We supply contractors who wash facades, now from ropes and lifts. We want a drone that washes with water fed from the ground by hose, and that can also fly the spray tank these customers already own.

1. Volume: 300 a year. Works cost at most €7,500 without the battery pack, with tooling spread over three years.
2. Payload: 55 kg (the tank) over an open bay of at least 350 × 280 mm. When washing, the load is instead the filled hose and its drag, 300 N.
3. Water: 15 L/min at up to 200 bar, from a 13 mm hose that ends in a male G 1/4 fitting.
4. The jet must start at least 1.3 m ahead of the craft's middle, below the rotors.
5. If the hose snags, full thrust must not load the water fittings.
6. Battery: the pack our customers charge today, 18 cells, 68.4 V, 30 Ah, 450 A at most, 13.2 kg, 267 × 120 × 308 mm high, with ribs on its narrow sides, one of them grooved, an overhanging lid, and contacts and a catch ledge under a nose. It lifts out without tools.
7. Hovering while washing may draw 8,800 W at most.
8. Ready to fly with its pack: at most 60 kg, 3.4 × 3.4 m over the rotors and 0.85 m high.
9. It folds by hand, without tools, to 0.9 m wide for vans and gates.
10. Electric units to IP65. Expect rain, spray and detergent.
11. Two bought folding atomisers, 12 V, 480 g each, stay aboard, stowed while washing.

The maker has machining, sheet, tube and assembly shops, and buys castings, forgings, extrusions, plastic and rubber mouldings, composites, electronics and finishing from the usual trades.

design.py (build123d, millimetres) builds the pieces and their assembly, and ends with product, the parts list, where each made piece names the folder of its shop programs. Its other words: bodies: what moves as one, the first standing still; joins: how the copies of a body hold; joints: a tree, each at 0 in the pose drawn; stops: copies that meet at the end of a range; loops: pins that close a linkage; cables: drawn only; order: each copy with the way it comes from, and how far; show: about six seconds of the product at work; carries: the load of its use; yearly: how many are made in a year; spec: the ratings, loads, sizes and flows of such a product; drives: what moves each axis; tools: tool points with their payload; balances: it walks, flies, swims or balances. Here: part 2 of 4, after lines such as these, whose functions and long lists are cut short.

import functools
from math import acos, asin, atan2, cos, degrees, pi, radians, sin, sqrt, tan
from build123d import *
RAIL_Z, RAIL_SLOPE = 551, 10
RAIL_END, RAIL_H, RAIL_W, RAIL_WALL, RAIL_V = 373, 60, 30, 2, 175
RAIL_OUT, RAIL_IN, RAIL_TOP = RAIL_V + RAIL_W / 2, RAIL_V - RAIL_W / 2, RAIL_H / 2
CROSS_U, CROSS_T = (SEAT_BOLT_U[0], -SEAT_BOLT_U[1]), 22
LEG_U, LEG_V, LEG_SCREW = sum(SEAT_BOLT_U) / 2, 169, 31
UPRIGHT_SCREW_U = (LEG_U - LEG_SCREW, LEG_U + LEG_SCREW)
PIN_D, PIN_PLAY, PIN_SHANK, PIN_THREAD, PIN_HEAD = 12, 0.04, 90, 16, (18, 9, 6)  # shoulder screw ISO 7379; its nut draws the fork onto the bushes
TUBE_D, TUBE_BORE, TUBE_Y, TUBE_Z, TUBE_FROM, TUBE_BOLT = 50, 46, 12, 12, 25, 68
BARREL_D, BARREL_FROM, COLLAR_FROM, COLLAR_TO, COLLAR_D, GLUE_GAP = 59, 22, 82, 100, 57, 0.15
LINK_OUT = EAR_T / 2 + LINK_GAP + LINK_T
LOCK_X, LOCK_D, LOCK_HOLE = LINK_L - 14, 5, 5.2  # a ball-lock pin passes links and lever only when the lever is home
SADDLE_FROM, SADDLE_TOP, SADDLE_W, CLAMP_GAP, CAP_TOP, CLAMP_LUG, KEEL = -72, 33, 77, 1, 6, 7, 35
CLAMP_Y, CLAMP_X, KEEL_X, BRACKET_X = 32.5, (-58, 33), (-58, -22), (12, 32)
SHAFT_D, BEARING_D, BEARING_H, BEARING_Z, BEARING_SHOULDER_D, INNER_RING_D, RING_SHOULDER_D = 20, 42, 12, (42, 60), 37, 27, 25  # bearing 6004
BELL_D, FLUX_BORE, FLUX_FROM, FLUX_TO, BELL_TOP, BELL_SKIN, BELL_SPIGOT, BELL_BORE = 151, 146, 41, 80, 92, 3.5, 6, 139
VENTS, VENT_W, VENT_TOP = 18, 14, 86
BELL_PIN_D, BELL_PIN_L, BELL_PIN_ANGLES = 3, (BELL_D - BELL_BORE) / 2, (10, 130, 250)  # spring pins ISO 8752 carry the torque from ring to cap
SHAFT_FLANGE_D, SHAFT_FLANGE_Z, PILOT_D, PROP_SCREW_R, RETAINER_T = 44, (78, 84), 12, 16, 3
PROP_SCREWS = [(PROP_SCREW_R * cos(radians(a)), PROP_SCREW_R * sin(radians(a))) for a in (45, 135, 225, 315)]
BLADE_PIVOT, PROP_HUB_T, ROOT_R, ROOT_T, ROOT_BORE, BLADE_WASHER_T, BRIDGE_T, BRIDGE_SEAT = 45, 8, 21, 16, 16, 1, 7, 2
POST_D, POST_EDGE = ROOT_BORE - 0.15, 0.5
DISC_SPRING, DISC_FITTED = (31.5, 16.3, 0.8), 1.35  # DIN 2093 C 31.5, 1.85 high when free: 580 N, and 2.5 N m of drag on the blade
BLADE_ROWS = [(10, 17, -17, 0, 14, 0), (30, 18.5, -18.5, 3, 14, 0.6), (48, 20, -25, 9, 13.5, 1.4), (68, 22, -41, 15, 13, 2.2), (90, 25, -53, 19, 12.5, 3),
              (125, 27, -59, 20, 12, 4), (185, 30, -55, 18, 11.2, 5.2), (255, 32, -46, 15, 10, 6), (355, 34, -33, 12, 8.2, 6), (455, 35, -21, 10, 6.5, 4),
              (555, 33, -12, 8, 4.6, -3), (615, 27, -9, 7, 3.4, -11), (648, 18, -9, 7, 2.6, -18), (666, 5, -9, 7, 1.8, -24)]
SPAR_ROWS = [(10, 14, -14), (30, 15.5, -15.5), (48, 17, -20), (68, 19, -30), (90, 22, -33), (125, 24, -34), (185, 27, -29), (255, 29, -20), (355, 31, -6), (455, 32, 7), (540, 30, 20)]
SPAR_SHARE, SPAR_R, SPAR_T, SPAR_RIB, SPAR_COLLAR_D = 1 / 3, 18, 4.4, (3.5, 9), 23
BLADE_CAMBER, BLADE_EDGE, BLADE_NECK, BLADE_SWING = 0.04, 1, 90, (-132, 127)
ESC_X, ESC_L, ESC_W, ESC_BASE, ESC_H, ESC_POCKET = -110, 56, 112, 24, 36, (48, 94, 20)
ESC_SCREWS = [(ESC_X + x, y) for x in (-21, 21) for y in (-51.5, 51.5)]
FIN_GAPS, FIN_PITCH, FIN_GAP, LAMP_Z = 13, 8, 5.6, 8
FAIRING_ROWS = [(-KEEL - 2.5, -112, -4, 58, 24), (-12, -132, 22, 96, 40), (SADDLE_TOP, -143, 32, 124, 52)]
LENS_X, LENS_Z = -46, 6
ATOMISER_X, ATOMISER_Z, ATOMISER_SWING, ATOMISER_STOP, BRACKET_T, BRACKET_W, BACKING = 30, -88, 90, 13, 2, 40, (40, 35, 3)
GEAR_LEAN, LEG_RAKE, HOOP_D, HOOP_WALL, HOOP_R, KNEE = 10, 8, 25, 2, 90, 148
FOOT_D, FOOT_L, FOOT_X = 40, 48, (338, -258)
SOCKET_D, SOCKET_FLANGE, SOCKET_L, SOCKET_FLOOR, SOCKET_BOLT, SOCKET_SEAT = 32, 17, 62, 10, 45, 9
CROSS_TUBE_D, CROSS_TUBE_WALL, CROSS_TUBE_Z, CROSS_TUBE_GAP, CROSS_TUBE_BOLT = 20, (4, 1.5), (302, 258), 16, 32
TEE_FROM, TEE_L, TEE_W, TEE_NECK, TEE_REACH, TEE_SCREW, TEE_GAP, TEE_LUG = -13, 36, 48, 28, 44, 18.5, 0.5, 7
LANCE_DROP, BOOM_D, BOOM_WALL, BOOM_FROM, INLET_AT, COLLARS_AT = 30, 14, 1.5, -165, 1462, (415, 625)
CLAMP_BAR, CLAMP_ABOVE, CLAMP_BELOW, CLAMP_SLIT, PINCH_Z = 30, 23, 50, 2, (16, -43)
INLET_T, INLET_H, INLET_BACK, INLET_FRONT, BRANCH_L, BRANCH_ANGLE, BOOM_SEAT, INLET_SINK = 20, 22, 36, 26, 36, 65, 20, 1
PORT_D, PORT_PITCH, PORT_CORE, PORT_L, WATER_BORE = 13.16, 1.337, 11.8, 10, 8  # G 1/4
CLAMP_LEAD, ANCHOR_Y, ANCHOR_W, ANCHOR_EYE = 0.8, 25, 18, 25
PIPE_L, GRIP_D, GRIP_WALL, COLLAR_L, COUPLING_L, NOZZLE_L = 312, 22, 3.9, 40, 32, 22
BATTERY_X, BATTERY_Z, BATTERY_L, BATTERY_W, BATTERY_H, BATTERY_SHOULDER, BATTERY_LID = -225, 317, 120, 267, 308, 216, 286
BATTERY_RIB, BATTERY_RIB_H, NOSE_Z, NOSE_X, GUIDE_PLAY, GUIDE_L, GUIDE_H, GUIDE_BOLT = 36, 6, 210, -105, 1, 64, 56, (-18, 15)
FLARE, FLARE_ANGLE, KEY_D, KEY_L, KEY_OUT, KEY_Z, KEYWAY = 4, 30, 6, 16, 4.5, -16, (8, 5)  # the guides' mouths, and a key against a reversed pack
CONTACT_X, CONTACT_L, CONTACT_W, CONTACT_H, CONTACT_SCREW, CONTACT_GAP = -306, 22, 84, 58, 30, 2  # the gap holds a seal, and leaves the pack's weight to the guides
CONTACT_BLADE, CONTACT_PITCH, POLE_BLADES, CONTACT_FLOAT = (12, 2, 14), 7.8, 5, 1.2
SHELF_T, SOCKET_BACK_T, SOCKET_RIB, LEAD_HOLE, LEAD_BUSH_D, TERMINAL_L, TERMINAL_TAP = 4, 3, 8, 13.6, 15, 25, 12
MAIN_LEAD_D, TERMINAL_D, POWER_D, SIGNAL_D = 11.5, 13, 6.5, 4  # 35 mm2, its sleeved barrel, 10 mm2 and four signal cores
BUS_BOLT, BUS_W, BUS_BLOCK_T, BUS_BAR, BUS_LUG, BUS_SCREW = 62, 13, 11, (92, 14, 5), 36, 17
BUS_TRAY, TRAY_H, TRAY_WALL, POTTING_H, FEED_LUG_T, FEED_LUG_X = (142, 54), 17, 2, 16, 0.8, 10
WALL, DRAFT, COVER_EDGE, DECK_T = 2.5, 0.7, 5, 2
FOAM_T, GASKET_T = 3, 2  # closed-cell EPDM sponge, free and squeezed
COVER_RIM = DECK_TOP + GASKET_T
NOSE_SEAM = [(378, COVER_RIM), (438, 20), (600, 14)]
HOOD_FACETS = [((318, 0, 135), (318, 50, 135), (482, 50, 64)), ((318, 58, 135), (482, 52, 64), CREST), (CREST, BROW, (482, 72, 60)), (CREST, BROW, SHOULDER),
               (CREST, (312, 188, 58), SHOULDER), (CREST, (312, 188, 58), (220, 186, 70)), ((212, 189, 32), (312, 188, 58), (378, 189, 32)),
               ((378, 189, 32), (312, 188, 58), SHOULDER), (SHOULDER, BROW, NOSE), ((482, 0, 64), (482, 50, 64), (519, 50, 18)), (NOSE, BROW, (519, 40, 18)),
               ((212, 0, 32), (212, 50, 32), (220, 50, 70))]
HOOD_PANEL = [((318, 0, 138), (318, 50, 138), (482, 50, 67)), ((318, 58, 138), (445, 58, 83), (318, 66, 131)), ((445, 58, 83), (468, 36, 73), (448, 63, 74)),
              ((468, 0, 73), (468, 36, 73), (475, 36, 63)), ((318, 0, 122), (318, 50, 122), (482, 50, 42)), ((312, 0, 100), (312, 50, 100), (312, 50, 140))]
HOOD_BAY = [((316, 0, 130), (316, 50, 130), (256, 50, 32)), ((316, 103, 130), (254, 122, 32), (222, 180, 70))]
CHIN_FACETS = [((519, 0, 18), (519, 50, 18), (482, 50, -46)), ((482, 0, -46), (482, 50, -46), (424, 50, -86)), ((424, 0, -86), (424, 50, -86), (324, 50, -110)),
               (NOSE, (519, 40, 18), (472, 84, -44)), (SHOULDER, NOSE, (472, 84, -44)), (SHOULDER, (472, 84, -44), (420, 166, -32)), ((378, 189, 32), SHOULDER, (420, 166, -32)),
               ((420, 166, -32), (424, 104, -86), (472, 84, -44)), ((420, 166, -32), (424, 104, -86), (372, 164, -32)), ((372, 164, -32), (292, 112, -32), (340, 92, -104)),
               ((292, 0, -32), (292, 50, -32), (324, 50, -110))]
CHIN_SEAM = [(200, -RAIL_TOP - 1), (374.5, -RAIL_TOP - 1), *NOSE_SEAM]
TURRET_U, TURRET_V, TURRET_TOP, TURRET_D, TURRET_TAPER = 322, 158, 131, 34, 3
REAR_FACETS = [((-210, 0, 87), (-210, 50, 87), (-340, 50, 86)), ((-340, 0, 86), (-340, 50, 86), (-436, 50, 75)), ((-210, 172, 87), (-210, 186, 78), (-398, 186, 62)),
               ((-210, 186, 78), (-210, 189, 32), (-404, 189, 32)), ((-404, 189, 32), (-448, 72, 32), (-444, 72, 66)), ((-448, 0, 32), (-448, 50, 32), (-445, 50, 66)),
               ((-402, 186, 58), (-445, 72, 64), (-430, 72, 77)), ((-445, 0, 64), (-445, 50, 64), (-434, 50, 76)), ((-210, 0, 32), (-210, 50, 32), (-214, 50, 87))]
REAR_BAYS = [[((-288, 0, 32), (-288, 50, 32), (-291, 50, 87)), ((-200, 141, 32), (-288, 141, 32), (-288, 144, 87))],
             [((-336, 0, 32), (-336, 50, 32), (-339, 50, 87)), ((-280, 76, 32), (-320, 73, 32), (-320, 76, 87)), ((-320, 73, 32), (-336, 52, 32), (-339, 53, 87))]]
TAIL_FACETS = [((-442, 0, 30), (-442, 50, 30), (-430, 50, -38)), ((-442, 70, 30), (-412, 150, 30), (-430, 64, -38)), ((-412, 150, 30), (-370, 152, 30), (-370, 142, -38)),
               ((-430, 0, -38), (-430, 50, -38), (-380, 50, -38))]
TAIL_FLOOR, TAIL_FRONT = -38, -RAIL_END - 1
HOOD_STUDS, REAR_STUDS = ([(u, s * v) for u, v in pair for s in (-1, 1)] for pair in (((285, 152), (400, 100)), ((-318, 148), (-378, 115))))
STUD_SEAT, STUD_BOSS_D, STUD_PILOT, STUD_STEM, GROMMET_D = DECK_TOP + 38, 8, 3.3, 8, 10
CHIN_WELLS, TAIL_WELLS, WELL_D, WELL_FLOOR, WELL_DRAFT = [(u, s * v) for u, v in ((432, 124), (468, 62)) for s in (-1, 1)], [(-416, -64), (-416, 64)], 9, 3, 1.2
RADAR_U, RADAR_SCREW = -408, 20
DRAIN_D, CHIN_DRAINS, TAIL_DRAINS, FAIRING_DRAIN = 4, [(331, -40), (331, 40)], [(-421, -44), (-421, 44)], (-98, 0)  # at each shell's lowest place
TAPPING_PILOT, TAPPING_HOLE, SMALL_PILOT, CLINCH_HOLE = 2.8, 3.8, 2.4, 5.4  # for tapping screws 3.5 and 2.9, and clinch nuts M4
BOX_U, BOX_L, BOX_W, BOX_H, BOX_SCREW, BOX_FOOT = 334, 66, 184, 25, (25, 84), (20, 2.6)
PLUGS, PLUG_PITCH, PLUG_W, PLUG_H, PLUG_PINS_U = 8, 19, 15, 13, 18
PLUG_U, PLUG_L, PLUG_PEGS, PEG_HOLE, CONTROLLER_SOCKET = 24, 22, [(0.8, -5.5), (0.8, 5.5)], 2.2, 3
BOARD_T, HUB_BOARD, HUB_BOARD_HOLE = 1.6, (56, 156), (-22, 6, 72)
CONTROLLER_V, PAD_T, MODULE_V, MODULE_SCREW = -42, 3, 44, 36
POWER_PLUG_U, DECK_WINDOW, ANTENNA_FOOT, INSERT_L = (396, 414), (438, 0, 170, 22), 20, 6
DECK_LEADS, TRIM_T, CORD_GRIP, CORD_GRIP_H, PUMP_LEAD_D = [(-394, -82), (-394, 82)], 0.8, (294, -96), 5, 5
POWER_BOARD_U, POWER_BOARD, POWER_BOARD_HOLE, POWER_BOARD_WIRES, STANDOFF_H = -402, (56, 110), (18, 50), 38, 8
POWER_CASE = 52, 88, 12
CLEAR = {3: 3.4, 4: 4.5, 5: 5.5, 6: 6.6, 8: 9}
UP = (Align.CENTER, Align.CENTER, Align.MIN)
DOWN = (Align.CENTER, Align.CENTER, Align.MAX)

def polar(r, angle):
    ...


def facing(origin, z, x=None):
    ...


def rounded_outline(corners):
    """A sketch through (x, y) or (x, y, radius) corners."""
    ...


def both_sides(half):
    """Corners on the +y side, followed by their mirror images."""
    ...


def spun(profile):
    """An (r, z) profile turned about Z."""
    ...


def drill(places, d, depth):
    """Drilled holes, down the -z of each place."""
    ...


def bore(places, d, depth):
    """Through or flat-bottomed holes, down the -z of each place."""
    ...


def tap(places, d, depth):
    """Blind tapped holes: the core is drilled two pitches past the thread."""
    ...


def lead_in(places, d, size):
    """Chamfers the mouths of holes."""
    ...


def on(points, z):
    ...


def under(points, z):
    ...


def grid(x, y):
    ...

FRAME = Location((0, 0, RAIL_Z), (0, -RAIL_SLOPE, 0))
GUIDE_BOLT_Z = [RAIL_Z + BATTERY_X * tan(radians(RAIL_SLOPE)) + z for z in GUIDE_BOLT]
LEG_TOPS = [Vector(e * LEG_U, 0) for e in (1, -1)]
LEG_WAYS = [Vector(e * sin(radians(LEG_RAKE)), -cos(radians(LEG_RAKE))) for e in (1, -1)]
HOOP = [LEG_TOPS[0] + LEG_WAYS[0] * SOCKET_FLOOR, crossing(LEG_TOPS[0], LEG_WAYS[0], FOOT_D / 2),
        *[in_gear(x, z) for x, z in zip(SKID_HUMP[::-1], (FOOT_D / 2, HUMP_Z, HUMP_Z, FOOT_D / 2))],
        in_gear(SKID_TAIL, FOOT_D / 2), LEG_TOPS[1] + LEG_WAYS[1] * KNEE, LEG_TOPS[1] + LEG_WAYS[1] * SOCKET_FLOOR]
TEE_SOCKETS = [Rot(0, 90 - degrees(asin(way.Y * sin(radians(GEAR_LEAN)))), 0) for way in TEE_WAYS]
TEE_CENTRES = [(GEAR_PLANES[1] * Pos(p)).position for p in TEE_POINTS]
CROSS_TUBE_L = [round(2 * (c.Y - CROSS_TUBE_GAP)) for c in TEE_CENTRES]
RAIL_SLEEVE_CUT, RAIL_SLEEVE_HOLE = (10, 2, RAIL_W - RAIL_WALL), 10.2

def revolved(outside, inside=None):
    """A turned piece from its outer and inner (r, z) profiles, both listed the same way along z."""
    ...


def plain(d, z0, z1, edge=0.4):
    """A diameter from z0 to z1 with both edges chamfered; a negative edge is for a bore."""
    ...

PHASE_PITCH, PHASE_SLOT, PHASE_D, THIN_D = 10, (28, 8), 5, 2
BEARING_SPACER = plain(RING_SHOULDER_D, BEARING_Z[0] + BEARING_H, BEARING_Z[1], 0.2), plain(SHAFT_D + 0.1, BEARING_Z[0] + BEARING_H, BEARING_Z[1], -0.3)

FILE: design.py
OUTER_SPACER = plain(BEARING_D - 0.1, BEARING_Z[0] + BEARING_H, BEARING_Z[1], 0.3), plain(BEARING_SHOULDER_D, BEARING_Z[0] + BEARING_H, BEARING_Z[1], -0.3)
SHAFT_WASHER = plain(RING_SHOULDER_D, BEARING_Z[0] - RETAINER_T, BEARING_Z[0], 0.3), [(CLEAR[8] / 2, BEARING_Z[0] - RETAINER_T), (CLEAR[8] / 2, BEARING_Z[0])]
FLUX_RING = plain(BELL_D, FLUX_FROM, FLUX_TO), plain(FLUX_BORE, FLUX_FROM, FLUX_TO, -0.4)
BELL_CAP = [*plain(FLUX_BORE + 0.06, FLUX_TO - BELL_SPIGOT, FLUX_TO, 0.5)[:2], (FLUX_BORE / 2 + 0.03, FLUX_TO), (BELL_D / 2, FLUX_TO), (BELL_D / 2, VENT_TOP + 1), (BELL_D / 2 - 6, BELL_TOP)]
BELL_PINS = [facing((*polar(BELL_D / 2, a), FLUX_TO - BELL_SPIGOT / 2), (*polar(1, a), 0)) for a in BELL_PIN_ANGLES]


def make_bearing_spacer():
    return revolved(*BEARING_SPACER)


def make_outer_spacer():  # a wave spring on the motor plate holds it and both outer rings against the hub's shoulder
    return revolved(*OUTER_SPACER)


def make_shaft_washer():
    return revolved(*SHAFT_WASHER)


def make_flux_ring():
    with BuildPart() as ring:
        add(revolved(*FLUX_RING))
        bore(BELL_PINS, BELL_PIN_D, BELL_PIN_L)
    return ring.part


def make_bell_cap():  # the slots round its rim pump air through the windings
    with BuildPart() as cap:
        add(revolved(BELL_CAP))
        with BuildSketch(Plane.XY.offset(BELL_TOP - BELL_SKIN)):
            Circle(BELL_BORE / 2)
            Circle(SHAFT_FLANGE_D / 2 + 2, mode=Mode.SUBTRACT)
        extrude(amount=-20, mode=Mode.SUBTRACT)
        bore([Pos(0, 0, SHAFT_FLANGE_Z[1])], BELL_BORE, 20)
        with Locations((0, 0, VENT_TOP)):
            with PolarLocations(BELL_BORE / 2 + 2, VENTS):
                Box(20, VENT_W, 20, align=DOWN, mode=Mode.SUBTRACT)
        bore([Pos(0, 0, BELL_TOP)], PILOT_D, 10)
        bore(on(PROP_SCREWS, BELL_TOP), CLEAR[5], 10)
        bore(BELL_PINS, BELL_PIN_D, BELL_PIN_L + 1)
    return cap.part


POST_H = 2 * BLADE_WASHER_T + ROOT_T + DISC_FITTED + BRIDGE_SEAT
POSTS, POST_SEAT = [(-BLADE_PIVOT, 0), (BLADE_PIVOT, 0)], POST_D + 0.05


def make_propeller_hub():
    with BuildPart() as hub:
        with BuildSketch() as plan:
            Circle(24)
            SlotCenterToCenter(2 * BLADE_PIVOT, 2 * ROOT_R)
            fillet(plan.vertices().filter_by(lambda v: abs(v.X) < 20 and abs(v.Y) > 10), 12)
        extrude(amount=PROP_HUB_T)
        with Locations(*on(POSTS, PROP_HUB_T)):
            Cylinder(POST_D / 2, POST_H, align=UP)
        feet = hub.edges().filter_by(GeomType.CIRCLE).filter_by(lambda e: e.radius < ROOT_BORE / 2).group_by(Axis.Z)[0]
        fillet(feet, POST_EDGE)
        chamfer(hub.edges().group_by(Axis.Z)[-1], POST_EDGE)
        bore(on(POSTS, PROP_HUB_T + POST_H), 8, PROP_HUB_T + POST_H)
        bore([Pos(0, 0, PROP_HUB_T)], PILOT_D, PROP_HUB_T)
        bore(on(PROP_SCREWS, PROP_HUB_T), CLEAR[5], PROP_HUB_T)
    return hub.part


def make_blade_bridge():  # bolted hard onto the posts' ends, which it ties together; the disc springs under it set the blades' drag
    with BuildPart() as bridge:
        with BuildSketch() as plan:
            Rectangle(2 * BLADE_PIVOT, 15)
            with Locations(*POSTS):
                Circle(ROOT_R - 1)
            fillet(plan.vertices().filter_by(lambda v: abs(v.X) < BLADE_PIVOT), 16)
        extrude(amount=BRIDGE_T)
        with BuildSketch(Plane.XY.offset(BRIDGE_T)):
            SlotOverall(48, 8)
        extrude(amount=-1.5, mode=Mode.SUBTRACT)
        bore(on(POSTS, BRIDGE_T), CLEAR[8], BRIDGE_T)
        bore(under(POSTS, 0), POST_SEAT, BRIDGE_SEAT)
    return bridge.part


def make_blade_washer():
    with BuildPart() as washer:
        with BuildSketch():
            Circle(ROOT_R - 2)
            Circle(ROOT_BORE / 2 + POST_EDGE, mode=Mode.SUBTRACT)
        extrude(amount=BLADE_WASHER_T)
    return washer.part


def aerofoil(row, share=1):
    """A blade section: the back and the face, with a narrow land at each edge. Toward the root it fills out into an oval."""
    x, lead, trail, angle, thick, rise = row
    chord, slope = lead - trail, tan(radians(angle))
    camber, oval = BLADE_CAMBER * chord * min(angle / 7, 1), max(1 - x / BLADE_NECK, 0)
    sides = []
    for side in (1, -1):
        poles = []
        for t, arch, full in ((0, 0, BLADE_EDGE), (0.02, 0.6, (1.9 - 0.6 * oval) * thick), (0.45 + 0.5 * oval, 1.9, (0.35 + 0.95 * oval) * thick), (1, 0, BLADE_EDGE)):
            y = lead - t * chord
            poles.append(Vector(x, y, rise + y * slope + arch * camber + side * share * full / 2 / cos(radians(angle))))
        sides.append(poles)
    back, face = sides
    return Face(Wire([Edge.make_bezier(*back[::-1]), Edge.make_line(back[0], face[0]), Edge.make_bezier(*face), Edge.make_line(face[-1], back[-1])]))


@functools.cache
def blade_moulding():
    with BuildPart(mode=Mode.PRIVATE) as blade:
        loft([aerofoil(row) for row in BLADE_ROWS])
        with BuildSketch():
            Circle(ROOT_R)
        extrude(amount=ROOT_T / 2, both=True, taper=2)
    return blade.part


@functools.cache
def spar_moulding():
    """With its collar still solid."""
    rib_w, rib_h = SPAR_RIB
    with BuildPart(mode=Mode.PRIVATE) as spar:
        loft([aerofoil(row, SPAR_SHARE) for row in BLADE_ROWS])
        with BuildSketch():
            with BuildLine():
                front = Spline(*[(x, y) for x, y, _ in SPAR_ROWS])
                back = Spline(*[(x, y) for x, _, y in SPAR_ROWS])
                Line(front @ 0, back @ 0)
                Line(front @ 1, back @ 1)
            make_face()
        extrude(amount=40, both=True, mode=Mode.INTERSECT)
        half = [(SPAR_R, 0), (SPAR_R - 0.2, rib_h / 2), (SPAR_R - rib_w + 0.2, rib_h / 2), (SPAR_R - rib_w, SPAR_T / 2), (SPAR_COLLAR_D / 2, SPAR_T / 2), (SPAR_COLLAR_D / 2 - 0.2, ROOT_T / 2), (0, ROOT_T / 2)]
        add(spun(both_sides(half)))
    return spar.part


def make_left_hand_spar():  # the first shot; its reamed collar turns on the post, and its ring rib keys the skin
    with BuildPart() as spar:
        add(spar_moulding())
        bore([Pos(0, 0, ROOT_T / 2)], ROOT_BORE, ROOT_T)
    return spar.part


def make_right_hand_spar():
    with BuildPart() as spar:
        add(make_left_hand_spar())
        mirror(about=Plane.XZ, mode=Mode.REPLACE)
    return spar.part


def make_left_hand_blade():
    with BuildPart() as blade:
        add(blade_moulding())
        add(spar_moulding(), mode=Mode.SUBTRACT)
    return blade.part


def make_right_hand_blade():
    with BuildPart() as blade:
        add(make_left_hand_blade())
        mirror(about=Plane.XZ, mode=Mode.REPLACE)
    return blade.part


def sink_section():
    with BuildSketch(mode=Mode.PRIVATE) as section:
        add(rounded_outline([(-ESC_W / 2, 0, 0.5), (ESC_W / 2, 0, 0.5), (ESC_W / 2, ESC_H - 6, 2), (ESC_W / 2 - 6, ESC_H), (6 - ESC_W / 2, ESC_H), (-ESC_W / 2, ESC_H - 6, 2)]))
        with Locations((0, ESC_BASE)):
            with GridLocations(FIN_PITCH, 0, FIN_GAPS, 1):
                RectangleRounded(FIN_GAP, ESC_H, 1.5, align=(Align.CENTER, Align.MIN), mode=Mode.SUBTRACT)
    return section.sketch


LAMP_LEAD = facing((-ESC_L / 2, 0, LAMP_Z), (-1, 0, 0))


def make_heat_sink():
    with BuildPart() as sink:
        extrude(Plane.YZ.offset(-ESC_L / 2) * sink_section(), amount=ESC_L, dir=(1, 0, 0))
        with BuildSketch():
            RectangleRounded(*ESC_POCKET[:2], 7)
        extrude(amount=ESC_POCKET[2], mode=Mode.SUBTRACT)
        tap(under([(x - ESC_X, y) for x, y in ESC_SCREWS], 0), 4, 11)
        bore([LAMP_LEAD], 5, (ESC_L - ESC_POCKET[0]) / 2)
    return sink.part


def fairing_body(inset=0.0):
    """The fairing's outside, or what lies this far inside it."""
    sections = []
    for k, (z, a, b, width, r) in enumerate(FAIRING_ROWS):
        step = inset * (0.5, 1.15, 1.05)[k]
        with BuildSketch(Plane.XY.offset(z + (inset, 0, bool(inset))[k]), mode=Mode.PRIVATE) as level:
            with Locations(((a + b) / 2, 0)):
                RectangleRounded(b - a - 2 * step, width - 2 * step, r - step)
        sections.append(level.sketch.face().outer_wire())
    return Solid.make_loft(sections, ruled=True)


def fairing_notches():
    """Room for the tube at the inner end and for the clamp at the outer one."""
    with BuildPart(mode=Mode.PRIVATE) as notches:
        with BuildSketch(Plane.YZ.offset(-100)):
            add(rounded_outline([(-25.4, -26.5, 24), (25.4, -26.5, 24), (30, 50), (-30, 50)]))
        extrude(amount=-90)
        with BuildSketch(Plane.YZ.offset(-12)):
            add(rounded_outline([(-14, -60), (14, -60), (40, -24), (45, 50), (-45, 50), (-40, -24)]))
        extrude(amount=90)
    return notches.part


def fairing_moulding():
    with BuildPart() as fairing:
        add(fairing_body())
        add(fairing_body(WALL), mode=Mode.SUBTRACT)
        add(fairing_notches(), mode=Mode.SUBTRACT)
        bore(under([(x, 0) for x in KEEL_X], FAIRING_ROWS[0][0]), CLEAR[5], WALL)
        bore(under([FAIRING_DRAIN], FAIRING_ROWS[0][0]), DRAIN_D, WALL)
    return fairing.part


def make_pod_fairing():
    with BuildPart() as fairing:
        add(fairing_moulding())
        bore([LENS], 5, 6)
    return fairing.part


LENS_LEAN = atan2((FAIRING_ROWS[2][3] - FAIRING_ROWS[1][3]) / 2, FAIRING_ROWS[2][0] - FAIRING_ROWS[1][0])
LENS = facing((LENS_X, -FAIRING_ROWS[1][3] / 2 - (LENS_Z - FAIRING_ROWS[1][0]) * tan(LENS_LEAN), LENS_Z), (0, -cos(LENS_LEAN), -sin(LENS_LEAN)), (1, 0, 0))
TUBE_PLUG = [*plain(TUBE_BORE - GLUE_GAP, -12, 0, 0.8)[:2], ((TUBE_BORE - GLUE_GAP) / 2, 0), (28, 0), (28, 5), (25, 8)]
TUBE_PLUG_HOLLOW, TUBE_PLUG_HOLE = (40, 9), 5


def make_tube_plug():
    with BuildPart() as plug:
        add(revolved(TUBE_PLUG))
        bore([Pos(0, 0, 8)], *TUBE_PLUG_HOLLOW)
        bore([Pos(0, 0, 8)], TUBE_PLUG_HOLE, 20)
    return plug.part


BRACKET_WEB, BRACKET_CHEEK = (2, 44), [(72, -52, 4), (56, -92, 20), (24, -117, 20), (-34, -112, 14), (-44, -62, 8), (-6, -46)]


def bracket_side():
    with BuildSketch(mode=Mode.PRIVATE) as side:
        add(rounded_outline([(BRACKET_WEB[0], -KEEL), (BRACKET_WEB[1], -KEEL), (BRACKET_WEB[1], -44), *BRACKET_CHEEK, (BRACKET_WEB[0], -44)]))
        with Locations((ATOMISER_X, ATOMISER_Z)):
            Circle(CLEAR[6] / 2, mode=Mode.SUBTRACT)
            with Locations((-ATOMISER_STOP, 0)):
                Circle(2.1, mode=Mode.SUBTRACT)
    return side.sketch


def make_atomiser_bracket():
    half = BRACKET_W / 2 + BRACKET_T
    with BuildPart() as bracket:
        with BuildSketch(Plane.YZ.offset(-60)):
            with Locations((0, -KEEL)):
                RectangleRounded(2 * half, 120, 2 * BRACKET_T, align=(Align.CENTER, Align.MAX))
            with Locations((0, -KEEL - BRACKET_T)):
                RectangleRounded(BRACKET_W, 120, BRACKET_T, align=(Align.CENTER, Align.MAX), mode=Mode.SUBTRACT)
        extrude(amount=160)
        extrude(Plane.XZ * bracket_side(), amount=half, both=True, mode=Mode.INTERSECT)
        bore(on([(x, 0) for x in BRACKET_X], -KEEL), CLEAR[5], BRACKET_T)
    return bracket.part


def make_backing_plate():  # keeps the bracket's web flat when the stem is pushed against its stop
    with BuildPart() as plate:
        with BuildSketch():
            with Locations((sum(BRACKET_X) / 2, 0)):
                RectangleRounded(*BACKING[:2], 3)
            with Locations(*[(x, 0) for x in BRACKET_X]):
                Circle(CLEAR[5] / 2, mode=Mode.SUBTRACT)
        extrude(amount=BACKING[2])
    return plate.part


# ---------------------------------------------------------------- landing gear and lance


HOOP_BOLTS = [Pos(top + way * SOCKET_BOLT) * Pos(0, 0, HOOP_D / 2) for top, way in zip(LEG_TOPS, LEG_WAYS)]


def make_skid_hoop():  # both legs and the skid of one side
    with BuildPart() as hoop:
        with BuildLine():
            FilletPolyline(*HOOP, radius=HOOP_R)
        with BuildSketch(Plane(HOOP[0], z_dir=LEG_WAYS[0])):
            Circle(HOOP_D / 2)
            Circle(HOOP_D / 2 - HOOP_WALL, mode=Mode.SUBTRACT)
        sweep()
        bore(HOOP_BOLTS, CLEAR[5], HOOP_D)
    return hoop.part


# The rail's underside (x toward its end, y outward) as seen from a leg socket, whose z runs up the leg.
SOCKET_MOUNT = (Rot(GEAR_LEAN, 0, 0) * Rot(0, -LEG_RAKE, 0)).inverse()
SOCKET_SCREWS = [SOCKET_MOUNT * Pos(x, 0, -SOCKET_SEAT) * Rot(180, 0, 0) for x in (-LEG_SCREW, LEG_SCREW)]


def make_leg_socket():  # front left and rear right
    with BuildPart() as socket:
        with BuildSketch(Plane.XY.offset(-SOCKET_FLANGE)) as flange:
            SlotCenterToCenter(2 * LEG_SCREW, 23)
            Circle(SOCKET_D / 2 + 0.5)
            fillet(flange.vertices().filter_by(lambda v: 5 < abs(v.X) < SOCKET_D / 2), 8)
        extrude(amount=2 * SOCKET_FLANGE)
        Cylinder(SOCKET_D / 2, SOCKET_L, align=DOWN)
        split(bisect_by=Plane(SOCKET_MOUNT), keep=Keep.BOTTOM)
        bore(under([(0, 0)], -SOCKET_L), HOOP_D + 0.15, SOCKET_L - SOCKET_FLOOR)
        bore([facing((0, SOCKET_D / 2, -SOCKET_BOLT), (0, 1, 0))], CLEAR[5], SOCKET_D)
        bore([p * Pos(0, 0, 20) for p in SOCKET_SCREWS], 11.5, 20)
        bore(SOCKET_SCREWS, CLEAR[6], SOCKET_SEAT + 1)
    return socket.part


def make_mirrored_leg_socket():  # front right and rear left
    with BuildPart() as socket:
        add(make_leg_socket())
        mirror(about=Plane.XZ, mode=Mode.REPLACE)
    return socket.part


def make_foot():
    r, h = FOOT_D / 2, FOOT_L / 2
    half = [(r - 3, h), (r, h - 2), (r, h - 11), (r - 1.5, h - 12), (r - 1.5, h - 15), (r, h - 16)]
    return revolved([(a, -b) for a, b in half] + half[::-1], plain(HOOP_D, -h, h, -1))


def tee_section():
    with BuildSketch(mode=Mode.PRIVATE) as section:
        add(rounded_outline(both_sides([(TEE_GAP, TEE_W / 2, 0.5), (12, TEE_W / 2, 1), (12, TEE_NECK / 2, 1.5), (TEE_REACH, TEE_NECK / 2, 2)])))
        Circle(HOOP_D / 2, mode=Mode.SUBTRACT)
    return section.sketch


def tee_cap_section():
    with BuildSketch(mode=Mode.PRIVATE) as section:
        add(rounded_outline(both_sides([(-TEE_GAP, TEE_W / 2, 0.5), (-TEE_GAP - TEE_LUG, TEE_W / 2, 1), (-TEE_GAP - TEE_LUG, 13.5), (-16.5, 7, 8)])))
        Circle(HOOP_D / 2, mode=Mode.SUBTRACT)
    return section.sketch


TEE_SCREWS = [facing((0, y, TEE_FROM + TEE_L / 2), (-1, 0, 0)) for y in (-TEE_SCREW, TEE_SCREW)]
TEE_BOLTS = [facing((socket * Pos(0, TEE_NECK / 2, CROSS_TUBE_BOLT)).position, (0, 1, 0)) for socket in TEE_SOCKETS]


def tee(end):
    """Its socket is drilled askew, by as much as that leg leans."""
    with BuildPart() as body:
        extrude(Pos(0, 0, TEE_FROM) * tee_section(), amount=TEE_L, dir=(0, 0, 1))
        bore([TEE_SOCKETS[end] * Pos(0, 0, 60)], CROSS_TUBE_D + 0.5, 60)
        bore(TEE_SCREWS, 5, 12)
        bore([TEE_BOLTS[end]], CLEAR[5], TEE_NECK)
    return body.part


def make_front_tee():
    return tee(0)


def make_rear_tee():
    return tee(1)


def make_tee_cap():
    with BuildPart() as cap:
        extrude(Pos(0, 0, TEE_FROM) * tee_cap_section(), amount=TEE_L, dir=(0, 0, 1))
        bore([p * Pos(0, 0, TEE_GAP + TEE_LUG) for p in TEE_SCREWS], CLEAR[5], TEE_LUG)
    return cap.part


def straight_tube(d, wall, length, holes=(), hole_d=CLEAR[5]):
    """A tube from z = 0 to length, with cross holes along y."""
    with BuildPart() as tube:
        with BuildSketch():
            Circle(d / 2)
            Circle(d / 2 - wall, mode=Mode.SUBTRACT)
        extrude(amount=length)
        if holes:
            bore([facing((0, d / 2, z), (0, 1, 0)) for z in holes], hole_d, d)
    return tube.part


CROSS_TUBES_CUT = [(CROSS_TUBE_D, wall, length, [round(length / 2 + s * (c.Y - CROSS_TUBE_BOLT), 1) for s in (-1, 1)]) for c, wall, length in zip(TEE_CENTRES, CROSS_TUBE_WALL, CROSS_TUBE_L)]


def make_front_cross_tube():  # its thicker wall bears the pull of a snagged hose
    return straight_tube(*CROSS_TUBES_CUT[0])


def make_rear_cross_tube():
    return straight_tube(*CROSS_TUBES_CUT[1])


CLAMP_MOUTHS = [(facing((0, -CLAMP_BAR / 2, 0), (0, -1, 0)), CROSS_TUBE_D), (facing((CLAMP_BAR / 2, 0, -LANCE_DROP), (1, 0, 0)), BOOM_D)]
PINCH_SCREWS = [facing((CLAMP_BAR / 2, 0, PINCH_Z[0]), (1, 0, 0)), facing((0, -CLAMP_BAR / 2, PINCH_Z[1]), (0, -1, 0))]


def make_lance_clamp():
    with BuildPart() as clamp:
        with BuildSketch(Plane.XY.offset(-CLAMP_BELOW)):
            RectangleRounded(CLAMP_BAR, CLAMP_BAR, 2)
        extrude(amount=CLAMP_BELOW + CLAMP_ABOVE)
        for mouth, d in CLAMP_MOUTHS:
            bore([mouth], d, CLAMP_BAR)
            lead_in([mouth], d, CLAMP_LEAD)
        Box(CLAMP_SLIT, CLAMP_BAR, CLAMP_ABOVE, align=UP, mode=Mode.SUBTRACT)
        with Locations((0, 0, -LANCE_DROP)):
            Box(CLAMP_BAR, CLAMP_SLIT, CLAMP_BELOW, align=DOWN, mode=Mode.SUBTRACT)
        bore(PINCH_SCREWS, 5, CLAMP_BAR)
        bore(PINCH_SCREWS, CLEAR[5], CLAMP_BAR / 2)
    return clamp.part


BOOM_L = INLET_AT - INLET_BACK + BOOM_SEAT - BOOM_FROM
BOOM_CUT = BOOM_D, BOOM_WALL, BOOM_L, [BOOM_L - BOOM_SEAT / 2], CLEAR[4]
COLLAR_CUT, SLEEVE_CUT = (GRIP_D, GRIP_WALL, COLLAR_L), (GRIP_D, GRIP_WALL, PIPE_L - 2 * PORT_L)


def make_boom():  # hard-drawn tube; it carries the lance, and no water
    return straight_tube(*BOOM_CUT)


def make_rail_sleeve():
    return straight_tube(*RAIL_SLEEVE_CUT)


def make_boom_collar():
    return straight_tube(*COLLAR_CUT)


def make_lance_sleeve():
    return straight_tube(*SLEEVE_CUT)


BRANCH = facing((*polar(BRANCH_L, 180 + BRANCH_ANGLE), 0), (*polar(1, 180 + BRANCH_ANGLE), 0))
INLET_PORTS = [facing((INLET_FRONT, 0, 0), (1, 0, 0)), BRANCH]


def make_inlet_piece():
    with BuildPart() as inlet:
        with BuildSketch() as side:
            with Locations(((INLET_FRONT - INLET_BACK) / 2, 0)):
                Rectangle(INLET_FRONT + INLET_BACK, INLET_H)
            Rectangle(BRANCH_L, INLET_H, rotation=180 + BRANCH_ANGLE, align=(Align.MIN, Align.CENTER))
            fillet(side.vertices().filter_by(lambda v: abs(v.Y + INLET_H / 2) < 0.01 and -INLET_BACK + 1 < v.X < INLET_FRONT - 1), 5.5)
        extrude(amount=INLET_T / 2, both=True)
        for port, length in zip(INLET_PORTS, (INLET_FRONT, BRANCH_L)):
            drill([port], WATER_BORE, length + 1)
            drill([port], PORT_CORE, PORT_L + 5)
            bore([port], PORT_D, PORT_L + 2.5)
        drill([facing((-INLET_BACK, 0, 0), (-1, 0, 0))], BOOM_D, BOOM_SEAT)
        for d, depth in ((CLEAR[4], INLET_T), (8, INLET_SINK)):
            bore([Pos(BOOM_SEAT / 2 - INLET_BACK, 0, INLET_T / 2)], d, depth)
    return inlet.part


LANCE_PIPE = ([(PORT_D / 2 - 1, 0), (PORT_D / 2, 1), (PORT_D / 2, PORT_L + 4), (BOOM_D / 2, PORT_L + 5), (BOOM_D / 2, PIPE_L - PORT_L - 5), (PORT_D / 2, PIPE_L - PORT_L - 4), (PORT_D / 2, PIPE_L - 1),
               (PORT_D / 2 - 1, PIPE_L)], [(WATER_BORE / 2, 0), (WATER_BORE / 2, PIPE_L)])


def make_lance_pipe():
    return revolved(*LANCE_PIPE)


# ---------------------------------------------------------------- covers


def faceted(facets, inside, inset=0.0):
    """The convex body round the point inside that the facets bound, drawn in by inset."""
    body = Solid.make_box(700, 700, 700, Plane(Vector(inside) - (350, 350, 350)))
    for facet in facets:
        for side in (1, -1):
            a, b, c = (Vector(u, side * v, w) for u, v, w in facet)
            normal = (b - a).cross(c - a).normalized()
            normal *= 1 if normal.dot(a - Vector(inside)) > 0 else -1
            if side > 0 or abs(normal.Y) > 1e-6:
                body = body.split(Plane(a - normal * inset, z_dir=normal), Keep.BOTTOM)
    return body


def blended(facets, inside, inset):
    """The same with all its edges rounded."""
    return faceted(facets, inside, COVER_EDGE).offset_3d([], COVER_EDGE - inset)


def beneath(seam):
    """All that lies under a line of (u, w) points, across the whole width."""
    line = [(-900, seam[0][1]), *seam, (900, seam[-1][1])]
    return Solid.extrude(Plane.XZ.offset(-400) * rounded_outline(line + [(900, -500), (-900, -500)]), (0, -800, 0))


def cone(place, d, height, taper):
    """A cone of diameter d at its place, which widens by taper degrees over height along z."""
    return place * Solid.make_cone(d / 2, d / 2 + height * tan(radians(taper)), height)


@functools.cache
def hood_body(inset=0.0):
    with BuildPart(mode=Mode.PRIVATE) as body:
        add(blended(HOOD_FACETS, (350, 0, 50), inset))
        add(faceted(HOOD_PANEL, (400, 0, 96), inset))
        add(faceted(HOOD_BAY, (200, 0, 100), -inset), mode=Mode.SUBTRACT)
        for side in (1, -1):
            add(cone(Pos(TURRET_U, side * TURRET_V, TURRET_TOP - inset) * Rot(180, 0, 0), TURRET_D - 2 * inset, TURRET_TOP - COVER_RIM - 12, TURRET_TAPER))
        split(bisect_by=Plane.XY.offset(-bool(inset)), keep=Keep.TOP)
    return body.part


def stud_bosses(body, studs):
    """Bosses that hang from a cover's roof and take its ball studs or posts."""
    for u, v in studs:
        add(cone(Pos(u, v, STUD_SEAT), STUD_BOSS_D, 80, DRAFT) & body(WALL / 2))
        add(cone(Pos(u, v, STUD_SEAT - 1), STUD_PILOT, 40, -0.5) & body(WALL - 0.2), mode=Mode.SUBTRACT)


def make_hood():
    with BuildPart() as hood:
        add(hood_body())
        add(hood_body(WALL), mode=Mode.SUBTRACT)
        add(beneath(NOSE_SEAM), mode=Mode.SUBTRACT)
        stud_bosses(hood_body, HOOD_STUDS)
    return hood.part


@functools.cache
def rear_cover_body(inset=0.0):
    with BuildPart(mode=Mode.PRIVATE) as body:
        add(blended(REAR_FACETS, (-380, 0, 50), inset))
        for bay in REAR_BAYS:
            add(faceted(bay, (-250, 0, 60), -inset), mode=Mode.SUBTRACT)
        split(bisect_by=Plane.XY.offset(COVER_RIM - bool(inset)), keep=Keep.TOP)
    return body.part


def make_rear_cover():
    with BuildPart() as cover:
        add(rear_cover_body())
        add(rear_cover_body(WALL), mode=Mode.SUBTRACT)
        stud_bosses(rear_cover_body, REAR_STUDS)
    return cover.part


def tub_body(facets, inside, wells, inset):
    """A shell under a deck, with wells through which screws reach that deck."""
    with BuildPart(mode=Mode.PRIVATE) as body:
        add(blended(facets, inside, inset))
        split(bisect_by=Plane.XY.offset(COVER_RIM + 2 + inset), keep=Keep.BOTTOM)
        for u, v in wells:
            add(cone(Pos(u, v, RAIL_TOP - WELL_FLOOR * (1 - inset / WALL)) * Rot(180, 0, 0), WELL_D + 1.6 * inset, 150, WELL_DRAFT), mode=Mode.SUBTRACT)
    return body.part

@functools.cache
def chin_body(inset=0.0):
    return tub_body(CHIN_FACETS, (400, 0, -20), CHIN_WELLS, inset)


@functools.cache
def tail_tub_body(inset=0.0):
    return tub_body(TAIL_FACETS, (-400, 0, 0), TAIL_WELLS, inset)


def above_chin():
    """What lies over the chin's rim, but for the tops of its wells."""
    return Solid.make_box(600, 600, 300, Plane((150, -300, -100))).cut(beneath(CHIN_SEAM), *[cone(Pos(u, v, RAIL_TOP + 1) * Rot(180, 0, 0), WELL_D + 6, 40, WELL_DRAFT) for u, v in CHIN_WELLS])


def make_chin():
    with BuildPart() as chin:
        add(chin_body())
        add(chin_body(WALL), mode=Mode.SUBTRACT)
        add(above_chin(), mode=Mode.SUBTRACT)
        bore(on(CHIN_WELLS, RAIL_TOP), CLEAR[4], WELL_FLOOR)
        bore(on(CHIN_DRAINS, -100), DRAIN_D, 15)
    return chin.part


RADAR_SCREWS = [(RADAR_U, -RADAR_SCREW), (RADAR_U, RADAR_SCREW)]
TAIL_SEAM = [(-500, RAIL_TOP), (TAIL_FRONT - 5, RAIL_TOP), (TAIL_FRONT, TAIL_FLOOR - 1), (TAIL_FRONT + 1, -100)]


def make_tail_tub():
    with BuildPart() as tub:
        add(tail_tub_body())
        add(tail_tub_body(WALL), mode=Mode.SUBTRACT)
        add(beneath(TAIL_SEAM), mode=Mode.INTERSECT)
        bore(on(TAIL_WELLS, RAIL_TOP), CLEAR[4], WELL_FLOOR)
        bore(on(TAIL_DRAINS, TAIL_FLOOR + WALL + 1), DRAIN_D, WALL + 1)
        bore(on(RADAR_SCREWS, TAIL_FLOOR + WALL), CLEAR[4], WALL)
        bore(on([(RADAR_U, 0)], TAIL_FLOOR + WALL), 8, WALL)
    return tub.part


FRONT_RIM = [(255, 0), (255, 121), (213, 157, 3), (213, 189, 2), (374, 189, 2)]
REAR_RIM = [(-335, 0), (-335, 53), (-319, 72), (-287, 75, 2), (-287, 140, 2), (-210, 140, 2), (-210, 189, 2), (-404, 189, 4), (-448, 72, 4)]
BOX_SCREWS = [(BOX_U + u, v) for u, v in grid(*BOX_SCREW)]
PLUG_EARS = [(u, s * 34) for u in POWER_PLUG_U for s in (-1, 1)]
ANTENNA_SCREWS = [(TURRET_U, s * (TURRET_V - ANTENNA_FOOT)) for s in (-1, 1)]
POWER_BOARD_SCREWS = [(POWER_BOARD_U + u, v) for u, v in grid(*POWER_BOARD_HOLE)]


def deck(outline, end, holes, slots):
    with BuildPart() as plate:
        with BuildSketch():
            add(rounded_outline(both_sides([c for c in outline if c[1]])))
            for points, d in [([(end * u, s * LEG_V) for u in UPRIGHT_SCREW_U for s in (1, -1)], CLEAR[6])] + holes:
                with Locations(*points):
                    Circle(d / 2, mode=Mode.SUBTRACT)
            for u, v, length, width in slots:
                with Locations((u, v)):
                    SlotOverall(length, width, rotation=90, mode=Mode.SUBTRACT)
        extrude(amount=DECK_T)
    return plate.part


def make_front_deck():
    holes = [(HOOD_STUDS, GROMMET_D), (CHIN_WELLS, CLINCH_HOLE), (PLUG_EARS, CLEAR[3]), (ANTENNA_SCREWS, CLEAR[4]), (BOX_SCREWS, TAPPING_HOLE)]
    return deck(FRONT_RIM + [(374, 178), (420, 156, 10), (492, 70, 10)], 1, holes, [DECK_WINDOW])


def make_rear_deck():
    holes = [(REAR_STUDS, CLEAR[4]), (DECK_LEADS, GROMMET_D), (TAIL_WELLS, CLINCH_HOLE), (POWER_BOARD_SCREWS, 4.2)]
    return deck(REAR_RIM, -1, holes, [])


def gasket(outline, inner):
    with BuildPart() as strip:
        with BuildSketch():
            add(rounded_outline(both_sides([c for c in outline if c[1]])))
            add(rounded_outline(both_sides(inner)), mode=Mode.SUBTRACT)
        extrude(amount=FOAM_T)
    return strip.part


def make_hood_seal():  # the hood only sheds spray: its nose seam is open, and each unit under it is sealed by itself
    return gasket(FRONT_RIM, [(262, 124), (220, 160), (220, 182), (380, 182)])


def make_rear_seal():
    return gasket(REAR_RIM, [(-342, 55), (-322, 79), (-294, 81), (-294, 147), (-217, 147), (-217, 182), (-399, 182), (-441, 71)])


# ---------------------------------------------------------------- battery bay and electronics

GUIDE_T = RAIL_IN - BATTERY_W / 2 + BATTERY_RIB_H - GUIDE_PLAY
GUIDE_TOP, GUIDE_STEM, GUIDE_NECK, GUIDE_TAP = BATTERY_Z + BATTERY_SHOULDER, 22, 16, 12
GUIDE_TAPS = [facing((0, 0, z - GUIDE_TOP), (0, -1, 0)) for z in GUIDE_BOLT_Z]
GUIDE_KEY = facing((0, GUIDE_T - BATTERY_RIB_H, KEY_Z), (0, 1, 0))
FLARE_H = FLARE / tan(radians(FLARE_ANGLE))


def guide_section():
    half = [(GUIDE_STEM / 2, 0), (GUIDE_STEM / 2, GUIDE_NECK, 2), (GUIDE_L / 2, GUIDE_NECK + 4, 2), (GUIDE_L / 2, GUIDE_T, 3),
            (BATTERY_RIB / 2 + GUIDE_PLAY, GUIDE_T, 1), (BATTERY_RIB / 2 + GUIDE_PLAY, GUIDE_T - BATTERY_RIB_H, 1)]
    return rounded_outline(half + [(-x, y, *r) for x, y, *r in reversed(half)])


def guide_slot(grow=0):
    """The slot for the pack's rib, drawn on past the guide's face."""
    with BuildSketch(mode=Mode.PRIVATE) as slot:
        with Locations((0, GUIDE_T)):
            RectangleRounded(BATTERY_RIB + 2 * (GUIDE_PLAY + grow), 2 * (BATTERY_RIB_H + grow), 1 + grow)
    return slot.sketch


def make_battery_guide():  # the pack's lid hangs on its top; y points from the rail to the pack
    with BuildPart() as guide:
        extrude(guide_section(), amount=-GUIDE_H)
        loft([Pos(0, 0, -FLARE_H) * guide_slot(), guide_slot(FLARE)], ruled=True, mode=Mode.SUBTRACT)
        tap(GUIDE_TAPS, 5, GUIDE_TAP)
        drill([GUIDE_KEY], KEY_D, KEY_L - KEY_OUT)
    return guide.part


CONTACT_TOP = BATTERY_Z + NOSE_Z
BUS = FRAME * facing((CROSS_U[1] - CROSS_T / 2, 0, 0), (-1, 0, 0), (0, -1, 0))
SOCKET_BACK = Pos(-CONTACT_X, 0, -CONTACT_TOP) * BUS * Pos(0, 0, -CROSS_T)


BRACKET_TAPS = [SOCKET_BACK * Pos(x, 0) for x in (-BUS_BOLT, BUS_BOLT)]
LEAD_HOLES = [SOCKET_BACK * Pos(0, w) for w in (-BUS_W, BUS_W)]
CONTACT_SCREWS = under([(0, -CONTACT_SCREW), (0, CONTACT_SCREW)], -CONTACT_H - SHELF_T)


def socket_section():
    """In x and z: a back that lies on the leaning crossmember, with a rib for the bolts, and a level shelf."""

    def back(up, out, *radius):
        corner = (SOCKET_BACK * Pos(0, up, -out)).position
        return corner.X, corner.Z, *radius

    def shelf(z, radius):
        x, height = back(0, SOCKET_BACK_T)
        return x + (height - z) * tan(radians(RAIL_SLOPE)), z, radius

    tip, foot = CONTACT_L / 2 + 1, 1 - RAIL_H / 2
    return rounded_outline([back(foot, 0), back(foot, SOCKET_BACK_T, 1), shelf(-CONTACT_H - SHELF_T, 1), (tip, -CONTACT_H - SHELF_T, 1), (tip, -CONTACT_H, 1), shelf(-CONTACT_H, 1), back(-6, SOCKET_BACK_T, 0.8),
                            back(-5, SOCKET_RIB, 1), back(5, SOCKET_RIB, 1), back(6, SOCKET_BACK_T, 0.8), back(24, SOCKET_BACK_T, 1), back(24, 0)])


def make_socket_bracket():  # holds the contact block upright
    with BuildPart() as bracket:
        extrude(Plane.XZ * socket_section(), amount=BUS_BOLT + 7, both=True)
        bore(BRACKET_TAPS, 5, SOCKET_RIB)
        bore(LEAD_HOLES, LEAD_BUSH_D, SOCKET_BACK_T + 1)
        bore(CONTACT_SCREWS, CLEAR[4], SHELF_T)
    return bracket.part


POLE_W = (POLE_BLADES - 1) * CONTACT_PITCH + CONTACT_BLADE[1]
POLES_AT = [(0, s * POLE_BLADES * CONTACT_PITCH / 2) for s in (-1, 1)]


def make_contact_seal():  # the pack's nose squeezes it round each pole's blades
    with BuildPart() as seal:
        with BuildSketch():
            RectangleRounded(CONTACT_L, CONTACT_W, 2)
            with Locations(*POLES_AT):
                RectangleRounded(CONTACT_BLADE[0] + 0.6, POLE_W + 0.6, 0.5, mode=Mode.SUBTRACT)
        extrude(amount=FOAM_T)
    return seal.part


BUS_SCREWS = grid(BUS_SCREW, BUS_W)
LUG_SCREWS = grid(BUS_LUG, BUS_W)
BUS_BOLTS, BUS_LEADS = [(-BUS_BOLT, 0), (BUS_BOLT, 0)], [(0, -BUS_W), (0, BUS_W)]
BUS_BOSSES = ((BUS_BOLTS, 9.5), (BUS_LEADS, LEAD_HOLE + 3.5), (BUS_SCREWS, 6.5))
BUS_BAR_HOLES = {d: on([(x, 0) for x in row], BUS_BAR[2]) for d, row in ((CLEAR[6], [0]), (TAPPING_HOLE, [-BUS_SCREW, BUS_SCREW]), (5, [-BUS_LUG, BUS_LUG]))}


TRAY_NOTCHES, NOTCH_W, NOTCH_Z = grid(BUS_TRAY[0] / 2, BUS_W), 2 * POWER_D + 1.5, 6


def tray_room(height):
    """What the tray's wall holds, from the block's face up."""
    with BuildSketch(Plane.XY.offset(BUS_BLOCK_T), mode=Mode.PRIVATE) as floor:
        RectangleRounded(BUS_TRAY[0] - 2 * TRAY_WALL - 1, BUS_TRAY[1] - 2 * TRAY_WALL - 1, 2)
    return extrude(floor.sketch, amount=height, taper=-1, mode=Mode.PRIVATE)


def make_bus_block():  # its tray is potted once the leads are on
    size, hollow = BUS_TRAY, BUS_BLOCK_T - WALL
    with BuildPart() as block:
        with BuildSketch():
            RectangleRounded(*size, 4)
        extrude(amount=BUS_BLOCK_T + TRAY_H, taper=1)
        add(tray_room(TRAY_H), mode=Mode.SUBTRACT)
        with BuildSketch(Plane.XY.offset(BUS_BLOCK_T + NOTCH_Z)):
            with Locations(*TRAY_NOTCHES):
                Rectangle(4 * TRAY_WALL, NOTCH_W)
        extrude(amount=TRAY_H, taper=-1, mode=Mode.SUBTRACT)
        with BuildSketch():
            RectangleRounded(size[0] - 2 * WALL, size[1] - 2 * WALL, 1.5)
            Rectangle(size[0], 1.5, mode=Mode.SUBTRACT)
        extrude(amount=hollow, taper=1, mode=Mode.SUBTRACT)
        for places, d in BUS_BOSSES:
            add([cone(place, d, hollow + 1, 1) for place in on(places, 0)])
        with BuildSketch(Plane.XY.offset(BUS_BLOCK_T)):
            SlotOverall(BUS_BAR[0], 1.8)
        extrude(amount=9, taper=1)
        for places, d, depth in ((BUS_BOLTS, CLEAR[5], BUS_BLOCK_T), (BUS_LEADS, LEAD_HOLE, BUS_BLOCK_T), (BUS_SCREWS, TAPPING_PILOT - 0.1, BUS_BLOCK_T - 2), (LUG_SCREWS, 6, WALL)):
            add([cone(place, d, depth, 0.6) for place in on(places, BUS_BLOCK_T - depth)], mode=Mode.SUBTRACT)
    return block.part


def make_bus_bar():  # a screw through its middle draws up the terminal of one of the socket's leads
    with BuildPart() as bar:
        Box(*BUS_BAR, align=UP)
        for d, places in BUS_BAR_HOLES.items():
            bore(places, d, BUS_BAR[2])
    return bar.part


def make_bus_potting():
    with BuildPart() as potting:
        add(tray_room(POTTING_H))
        with Locations(*on(BUS_LEADS, BUS_BLOCK_T)):
            Box(2 * BUS_LUG + 42, BUS_BAR[1], POTTING_H - 2, align=UP, mode=Mode.SUBTRACT)
            with Locations((0, 0, NOTCH_Z)):
                Box(BUS_TRAY[0], NOTCH_W - 1, POWER_D + 0.5, align=UP, mode=Mode.SUBTRACT)
        with Locations((0, 0, BUS_BLOCK_T)):
            Box(BUS_BAR[0], 1.8, 9, align=UP, mode=Mode.SUBTRACT)
        bore(under(BUS_BOLTS, BUS_BLOCK_T), CAP_HEAD[5][0], CAP_HEAD[5][1])
        bore(on([(FEED_LUG_X, y) for x, y in BUS_LEADS], BUS_BLOCK_T + POTTING_H), THIN_D, 2)
    return potting.part


PLUG_V = [(k - (PLUGS - 1) / 2) * PLUG_PITCH for k in range(PLUGS)]
HUB_BOARD_SCREWS = [(u, s * HUB_BOARD_HOLE[2]) for u in HUB_BOARD_HOLE[:2] for s in (-1, 1)]
MODULE_SCREWS = [(0, MODULE_V + s * MODULE_SCREW) for s in (-1, 1)]


def make_hub_housing():  # a foot at each end stands on the deck and limits the gasket's squeeze
    roof, seat, pilot, (foot_l, foot_t) = BOX_H - WALL, PLUG_H + BOARD_T, 8.6, BOX_FOOT
    with BuildPart() as housing:
        with BuildSketch():
            RectangleRounded(BOX_L, BOX_W, 5)
        extrude(amount=BOX_H, taper=1)
        for reach, height in ((foot_t, -GASKET_T), (foot_t + 1, foot_t)):
            with BuildSketch():
                with GridLocations(0, BOX_W + 2 * foot_t + 0.4 - reach, 1, 2):
                    Rectangle(foot_l, reach)
            extrude(amount=height, taper=1)
        with BuildSketch():
            RectangleRounded(BOX_L - 2 * WALL, BOX_W - 2 * WALL, 2.5)
            with Locations(*grid(BOX_SCREW[0] + 5, BOX_SCREW[1])):
                Rectangle(10, 1.2, mode=Mode.SUBTRACT)
        extrude(amount=roof, taper=0.7, mode=Mode.SUBTRACT)
        add([cone(place, 6.5, roof + 1, 0.7) for place in on(grid(*BOX_SCREW), 0)])
        add([cone(place, 5.8, roof + 1 - seat, 0.7) for place in on(HUB_BOARD_SCREWS + MODULE_SCREWS, seat)])
        with BuildSketch():
            with Locations(*[(BOX_L / 2, v) for v in PLUG_V]):
                Rectangle(4 * WALL, PLUG_W + 1)
        extrude(amount=PLUG_H + 0.2, taper=1, mode=Mode.SUBTRACT)
        for places, d, depth in ((under(grid(*BOX_SCREW), roof), TAPPING_PILOT - 0.25, roof), (under(HUB_BOARD_SCREWS, seat + pilot), SMALL_PILOT - 0.1, pilot), (on(MODULE_SCREWS, BOX_H - pilot), SMALL_PILOT - 0.1, pilot)):
            add([cone(place, d, depth, 0.6) for place in places], mode=Mode.SUBTRACT)
    return housing.part


def make_housing_gasket():
    with BuildPart() as sheet:
        with BuildSketch():
            RectangleRounded(BOX_L + 2, BOX_W, 5)
            with Locations(*grid(*BOX_SCREW)):
                Circle(2, mode=Mode.SUBTRACT)
        extrude(amount=FOAM_T)
    return sheet.part


def make_damping_pad():
    with BuildPart() as pad:
        with BuildSketch():
            RectangleRounded(46, 66, 4)
        extrude(amount=PAD_T)
    return pad.part


def bare_board(size, holes):
    with BuildPart() as board:
        with BuildSketch():
            Rectangle(*size)
            with Locations(*holes):
                Circle(1.6, mode=Mode.SUBTRACT)
        extrude(amount=BOARD_T)
    return board.part


def make_hub_board():
    with BuildPart() as board:
        add(bare_board(HUB_BOARD, HUB_BOARD_SCREWS))
        bore(on([(PLUG_U + x, v + y) for v in PLUG_V for x, y in PLUG_PEGS], BOARD_T), PEG_HOLE, BOARD_T)
    return board.part


def make_power_board():  # bought potted in its case, whose foot takes the screws
    length, width, height = POWER_CASE
    with BuildPart() as board:
        add(bare_board(POWER_BOARD, grid(*POWER_BOARD_HOLE)))
        add(rounded_block(length, width, 0, height, 3, 1))
    return board.part


# ---------------------------------------------------------------- bought parts

CAP_HEAD = {3: (5.5, 3, 2.5), 4: (7, 4, 3), 5: (8.5, 5, 4), 6: (10, 6, 5), 8: (13, 8, 6)}
BUTTON_HEAD = {3: (5.7, 1.65, 2), 4: (7.6, 2.2, 2.5), 5: (9.5, 2.75, 3), 6: (10.5, 3.3, 4), 8: (14, 4.4, 5)}
LOCKNUT = {4: (7, 3.2, 5), 5: (8, 4.7, 6.2), 6: (10, 5.2, 7), 8: (13, 6.8, 9.2), 10: (16, 8.4, 11.4)}


def socket_screw(d, length, head, key):
    top = head[-1][1]
    with BuildPart() as screw:
        add(revolved([(d / 2 - 0.45, -length), (d / 2, -length + 0.45), (d / 2, 0), *head]))
        with BuildSketch(Plane.XY.offset(top)):
            RegularPolygon(key / 2, 6, major_radius=False)
        extrude(amount=-0.55 * top, mode=Mode.SUBTRACT)
    return screw.part


def make_cap_screw(d, length):
    across, high, key = CAP_HEAD[d]
    return socket_screw(d, length, [(across / 2, 0), (across / 2, 0.9 * high), (across / 2 - 0.1 * high, high)], key)


def make_button_screw(d, length):
    across, high, key = BUTTON_HEAD[d]
    return socket_screw(d, length, [(across / 2, 0), (across / 2, 0.15 * high), (0.42 * across, 0.55 * high), (0.62 * key, high)], key)


def make_hinge_pin():
    r, tip, (across, high, key) = (PIN_D - PIN_PLAY) / 2, -PIN_SHANK - PIN_THREAD, PIN_HEAD
    with BuildPart() as pin:
        add(revolved([(4.2, tip), (5, tip + 0.8), (5, -PIN_SHANK), (r - 0.5, -PIN_SHANK), (r, 0.5 - PIN_SHANK), (r, 0), (across / 2, 0), (across / 2, high - 0.8), (across / 2 - 0.8, high)]))
        with BuildSketch(Plane.XY.offset(high)):
            RegularPolygon(key / 2, 6, major_radius=False)
        extrude(amount=-5, mode=Mode.SUBTRACT)
    return pin.part


def make_outer_ring():
    return revolved(plain(BEARING_D, 0, BEARING_H, 0.3), [(INNER_RING_D / 2, 0), (INNER_RING_D / 2, BEARING_H)])


def cross_recess(d, top):
    with Locations((0, 0, top)):
        with PolarLocations(0, 2, angular_range=180):
            add(Solid.make_box(0.9 * d, 0.2 * d, 0.45 * d, Plane((-0.45 * d, -0.1 * d, -0.45 * d))), mode=Mode.SUBTRACT)


def make_tapping_screw(d, length):
    with BuildPart() as screw:
        add(revolved([(0.1 * d, -length), (d / 2, -length + 0.8 * d), (d / 2, 0), (0.95 * d, 0), (0.95 * d, 0.48 * d), (0.62 * d, 0.83 * d)]))
        cross_recess(d, 0.83 * d)
    return screw.part


def make_pan_screw(d, length):
    with BuildPart() as screw:
        add(revolved([(d / 2 - 0.45, -length), (d / 2, -length + 0.45), (d / 2, 0), (d, 0), (d, 0.35 * d), (0.61 * d, 0.775 * d)]))
        cross_recess(d, 0.775 * d)
    return screw.part


def make_rivet(grip):
    head = [(2, 0), (3.5, 0), (2.7, 1.5), (1.2, 2.4)]
    return revolved([(r, -grip - z) for r, z in head[::-1]] + head)


def make_clinch_nut():
    return revolved([(CLINCH_HOLE / 2, -0.9), (CLINCH_HOLE / 2, 0), (3.95, 0), (3.95, 2)], [(2, -0.9), (2, 2)])


def make_locknut(d):
    flats, hexagon, high = LOCKNUT[d]
    with BuildPart() as nut:
        with BuildSketch():
            RegularPolygon(flats / 2, 6, major_radius=False)
        extrude(amount=hexagon)
        with Locations((0, 0, hexagon)):
            Cone(0.47 * flats, 0.4 * flats, high - hexagon, align=UP)
        bore([Pos(0, 0, high)], d, high)
    return nut.part


def make_flange_nut():
    with BuildPart() as nut:
        add(make_locknut(8))
        add(revolved([(8.95, 0), (8.95, 1.2), (6.4, 2.3)], [(4, 0), (4, 2.3)]))
    return nut.part


def make_disc_spring():
    outside, inside, thick = DISC_SPRING
    lift, land = DISC_FITTED - thick, 1
    return revolved([(outside / 2 - land, 0), (outside / 2, 0), (outside / 2, thick), (inside / 2 + land, DISC_FITTED)], [(inside / 2, lift), (inside / 2, DISC_FITTED)])


def make_lock_pin():
    r, tip = LOCK_D / 2 - 0.03, -2 * LINK_OUT - 6
    return revolved([(r - 0.8, tip), (r, tip + 1.5), (r, 0), (4, 0), (4, 6), (6, 9), (6, 12), (2.5, 12), (2.5, 14)])


def make_ring(outside, inside, z0, z1):
    return revolved([(outside / 2, z0), (outside / 2, z1)], [(inside / 2, z0), (inside / 2, z1)])
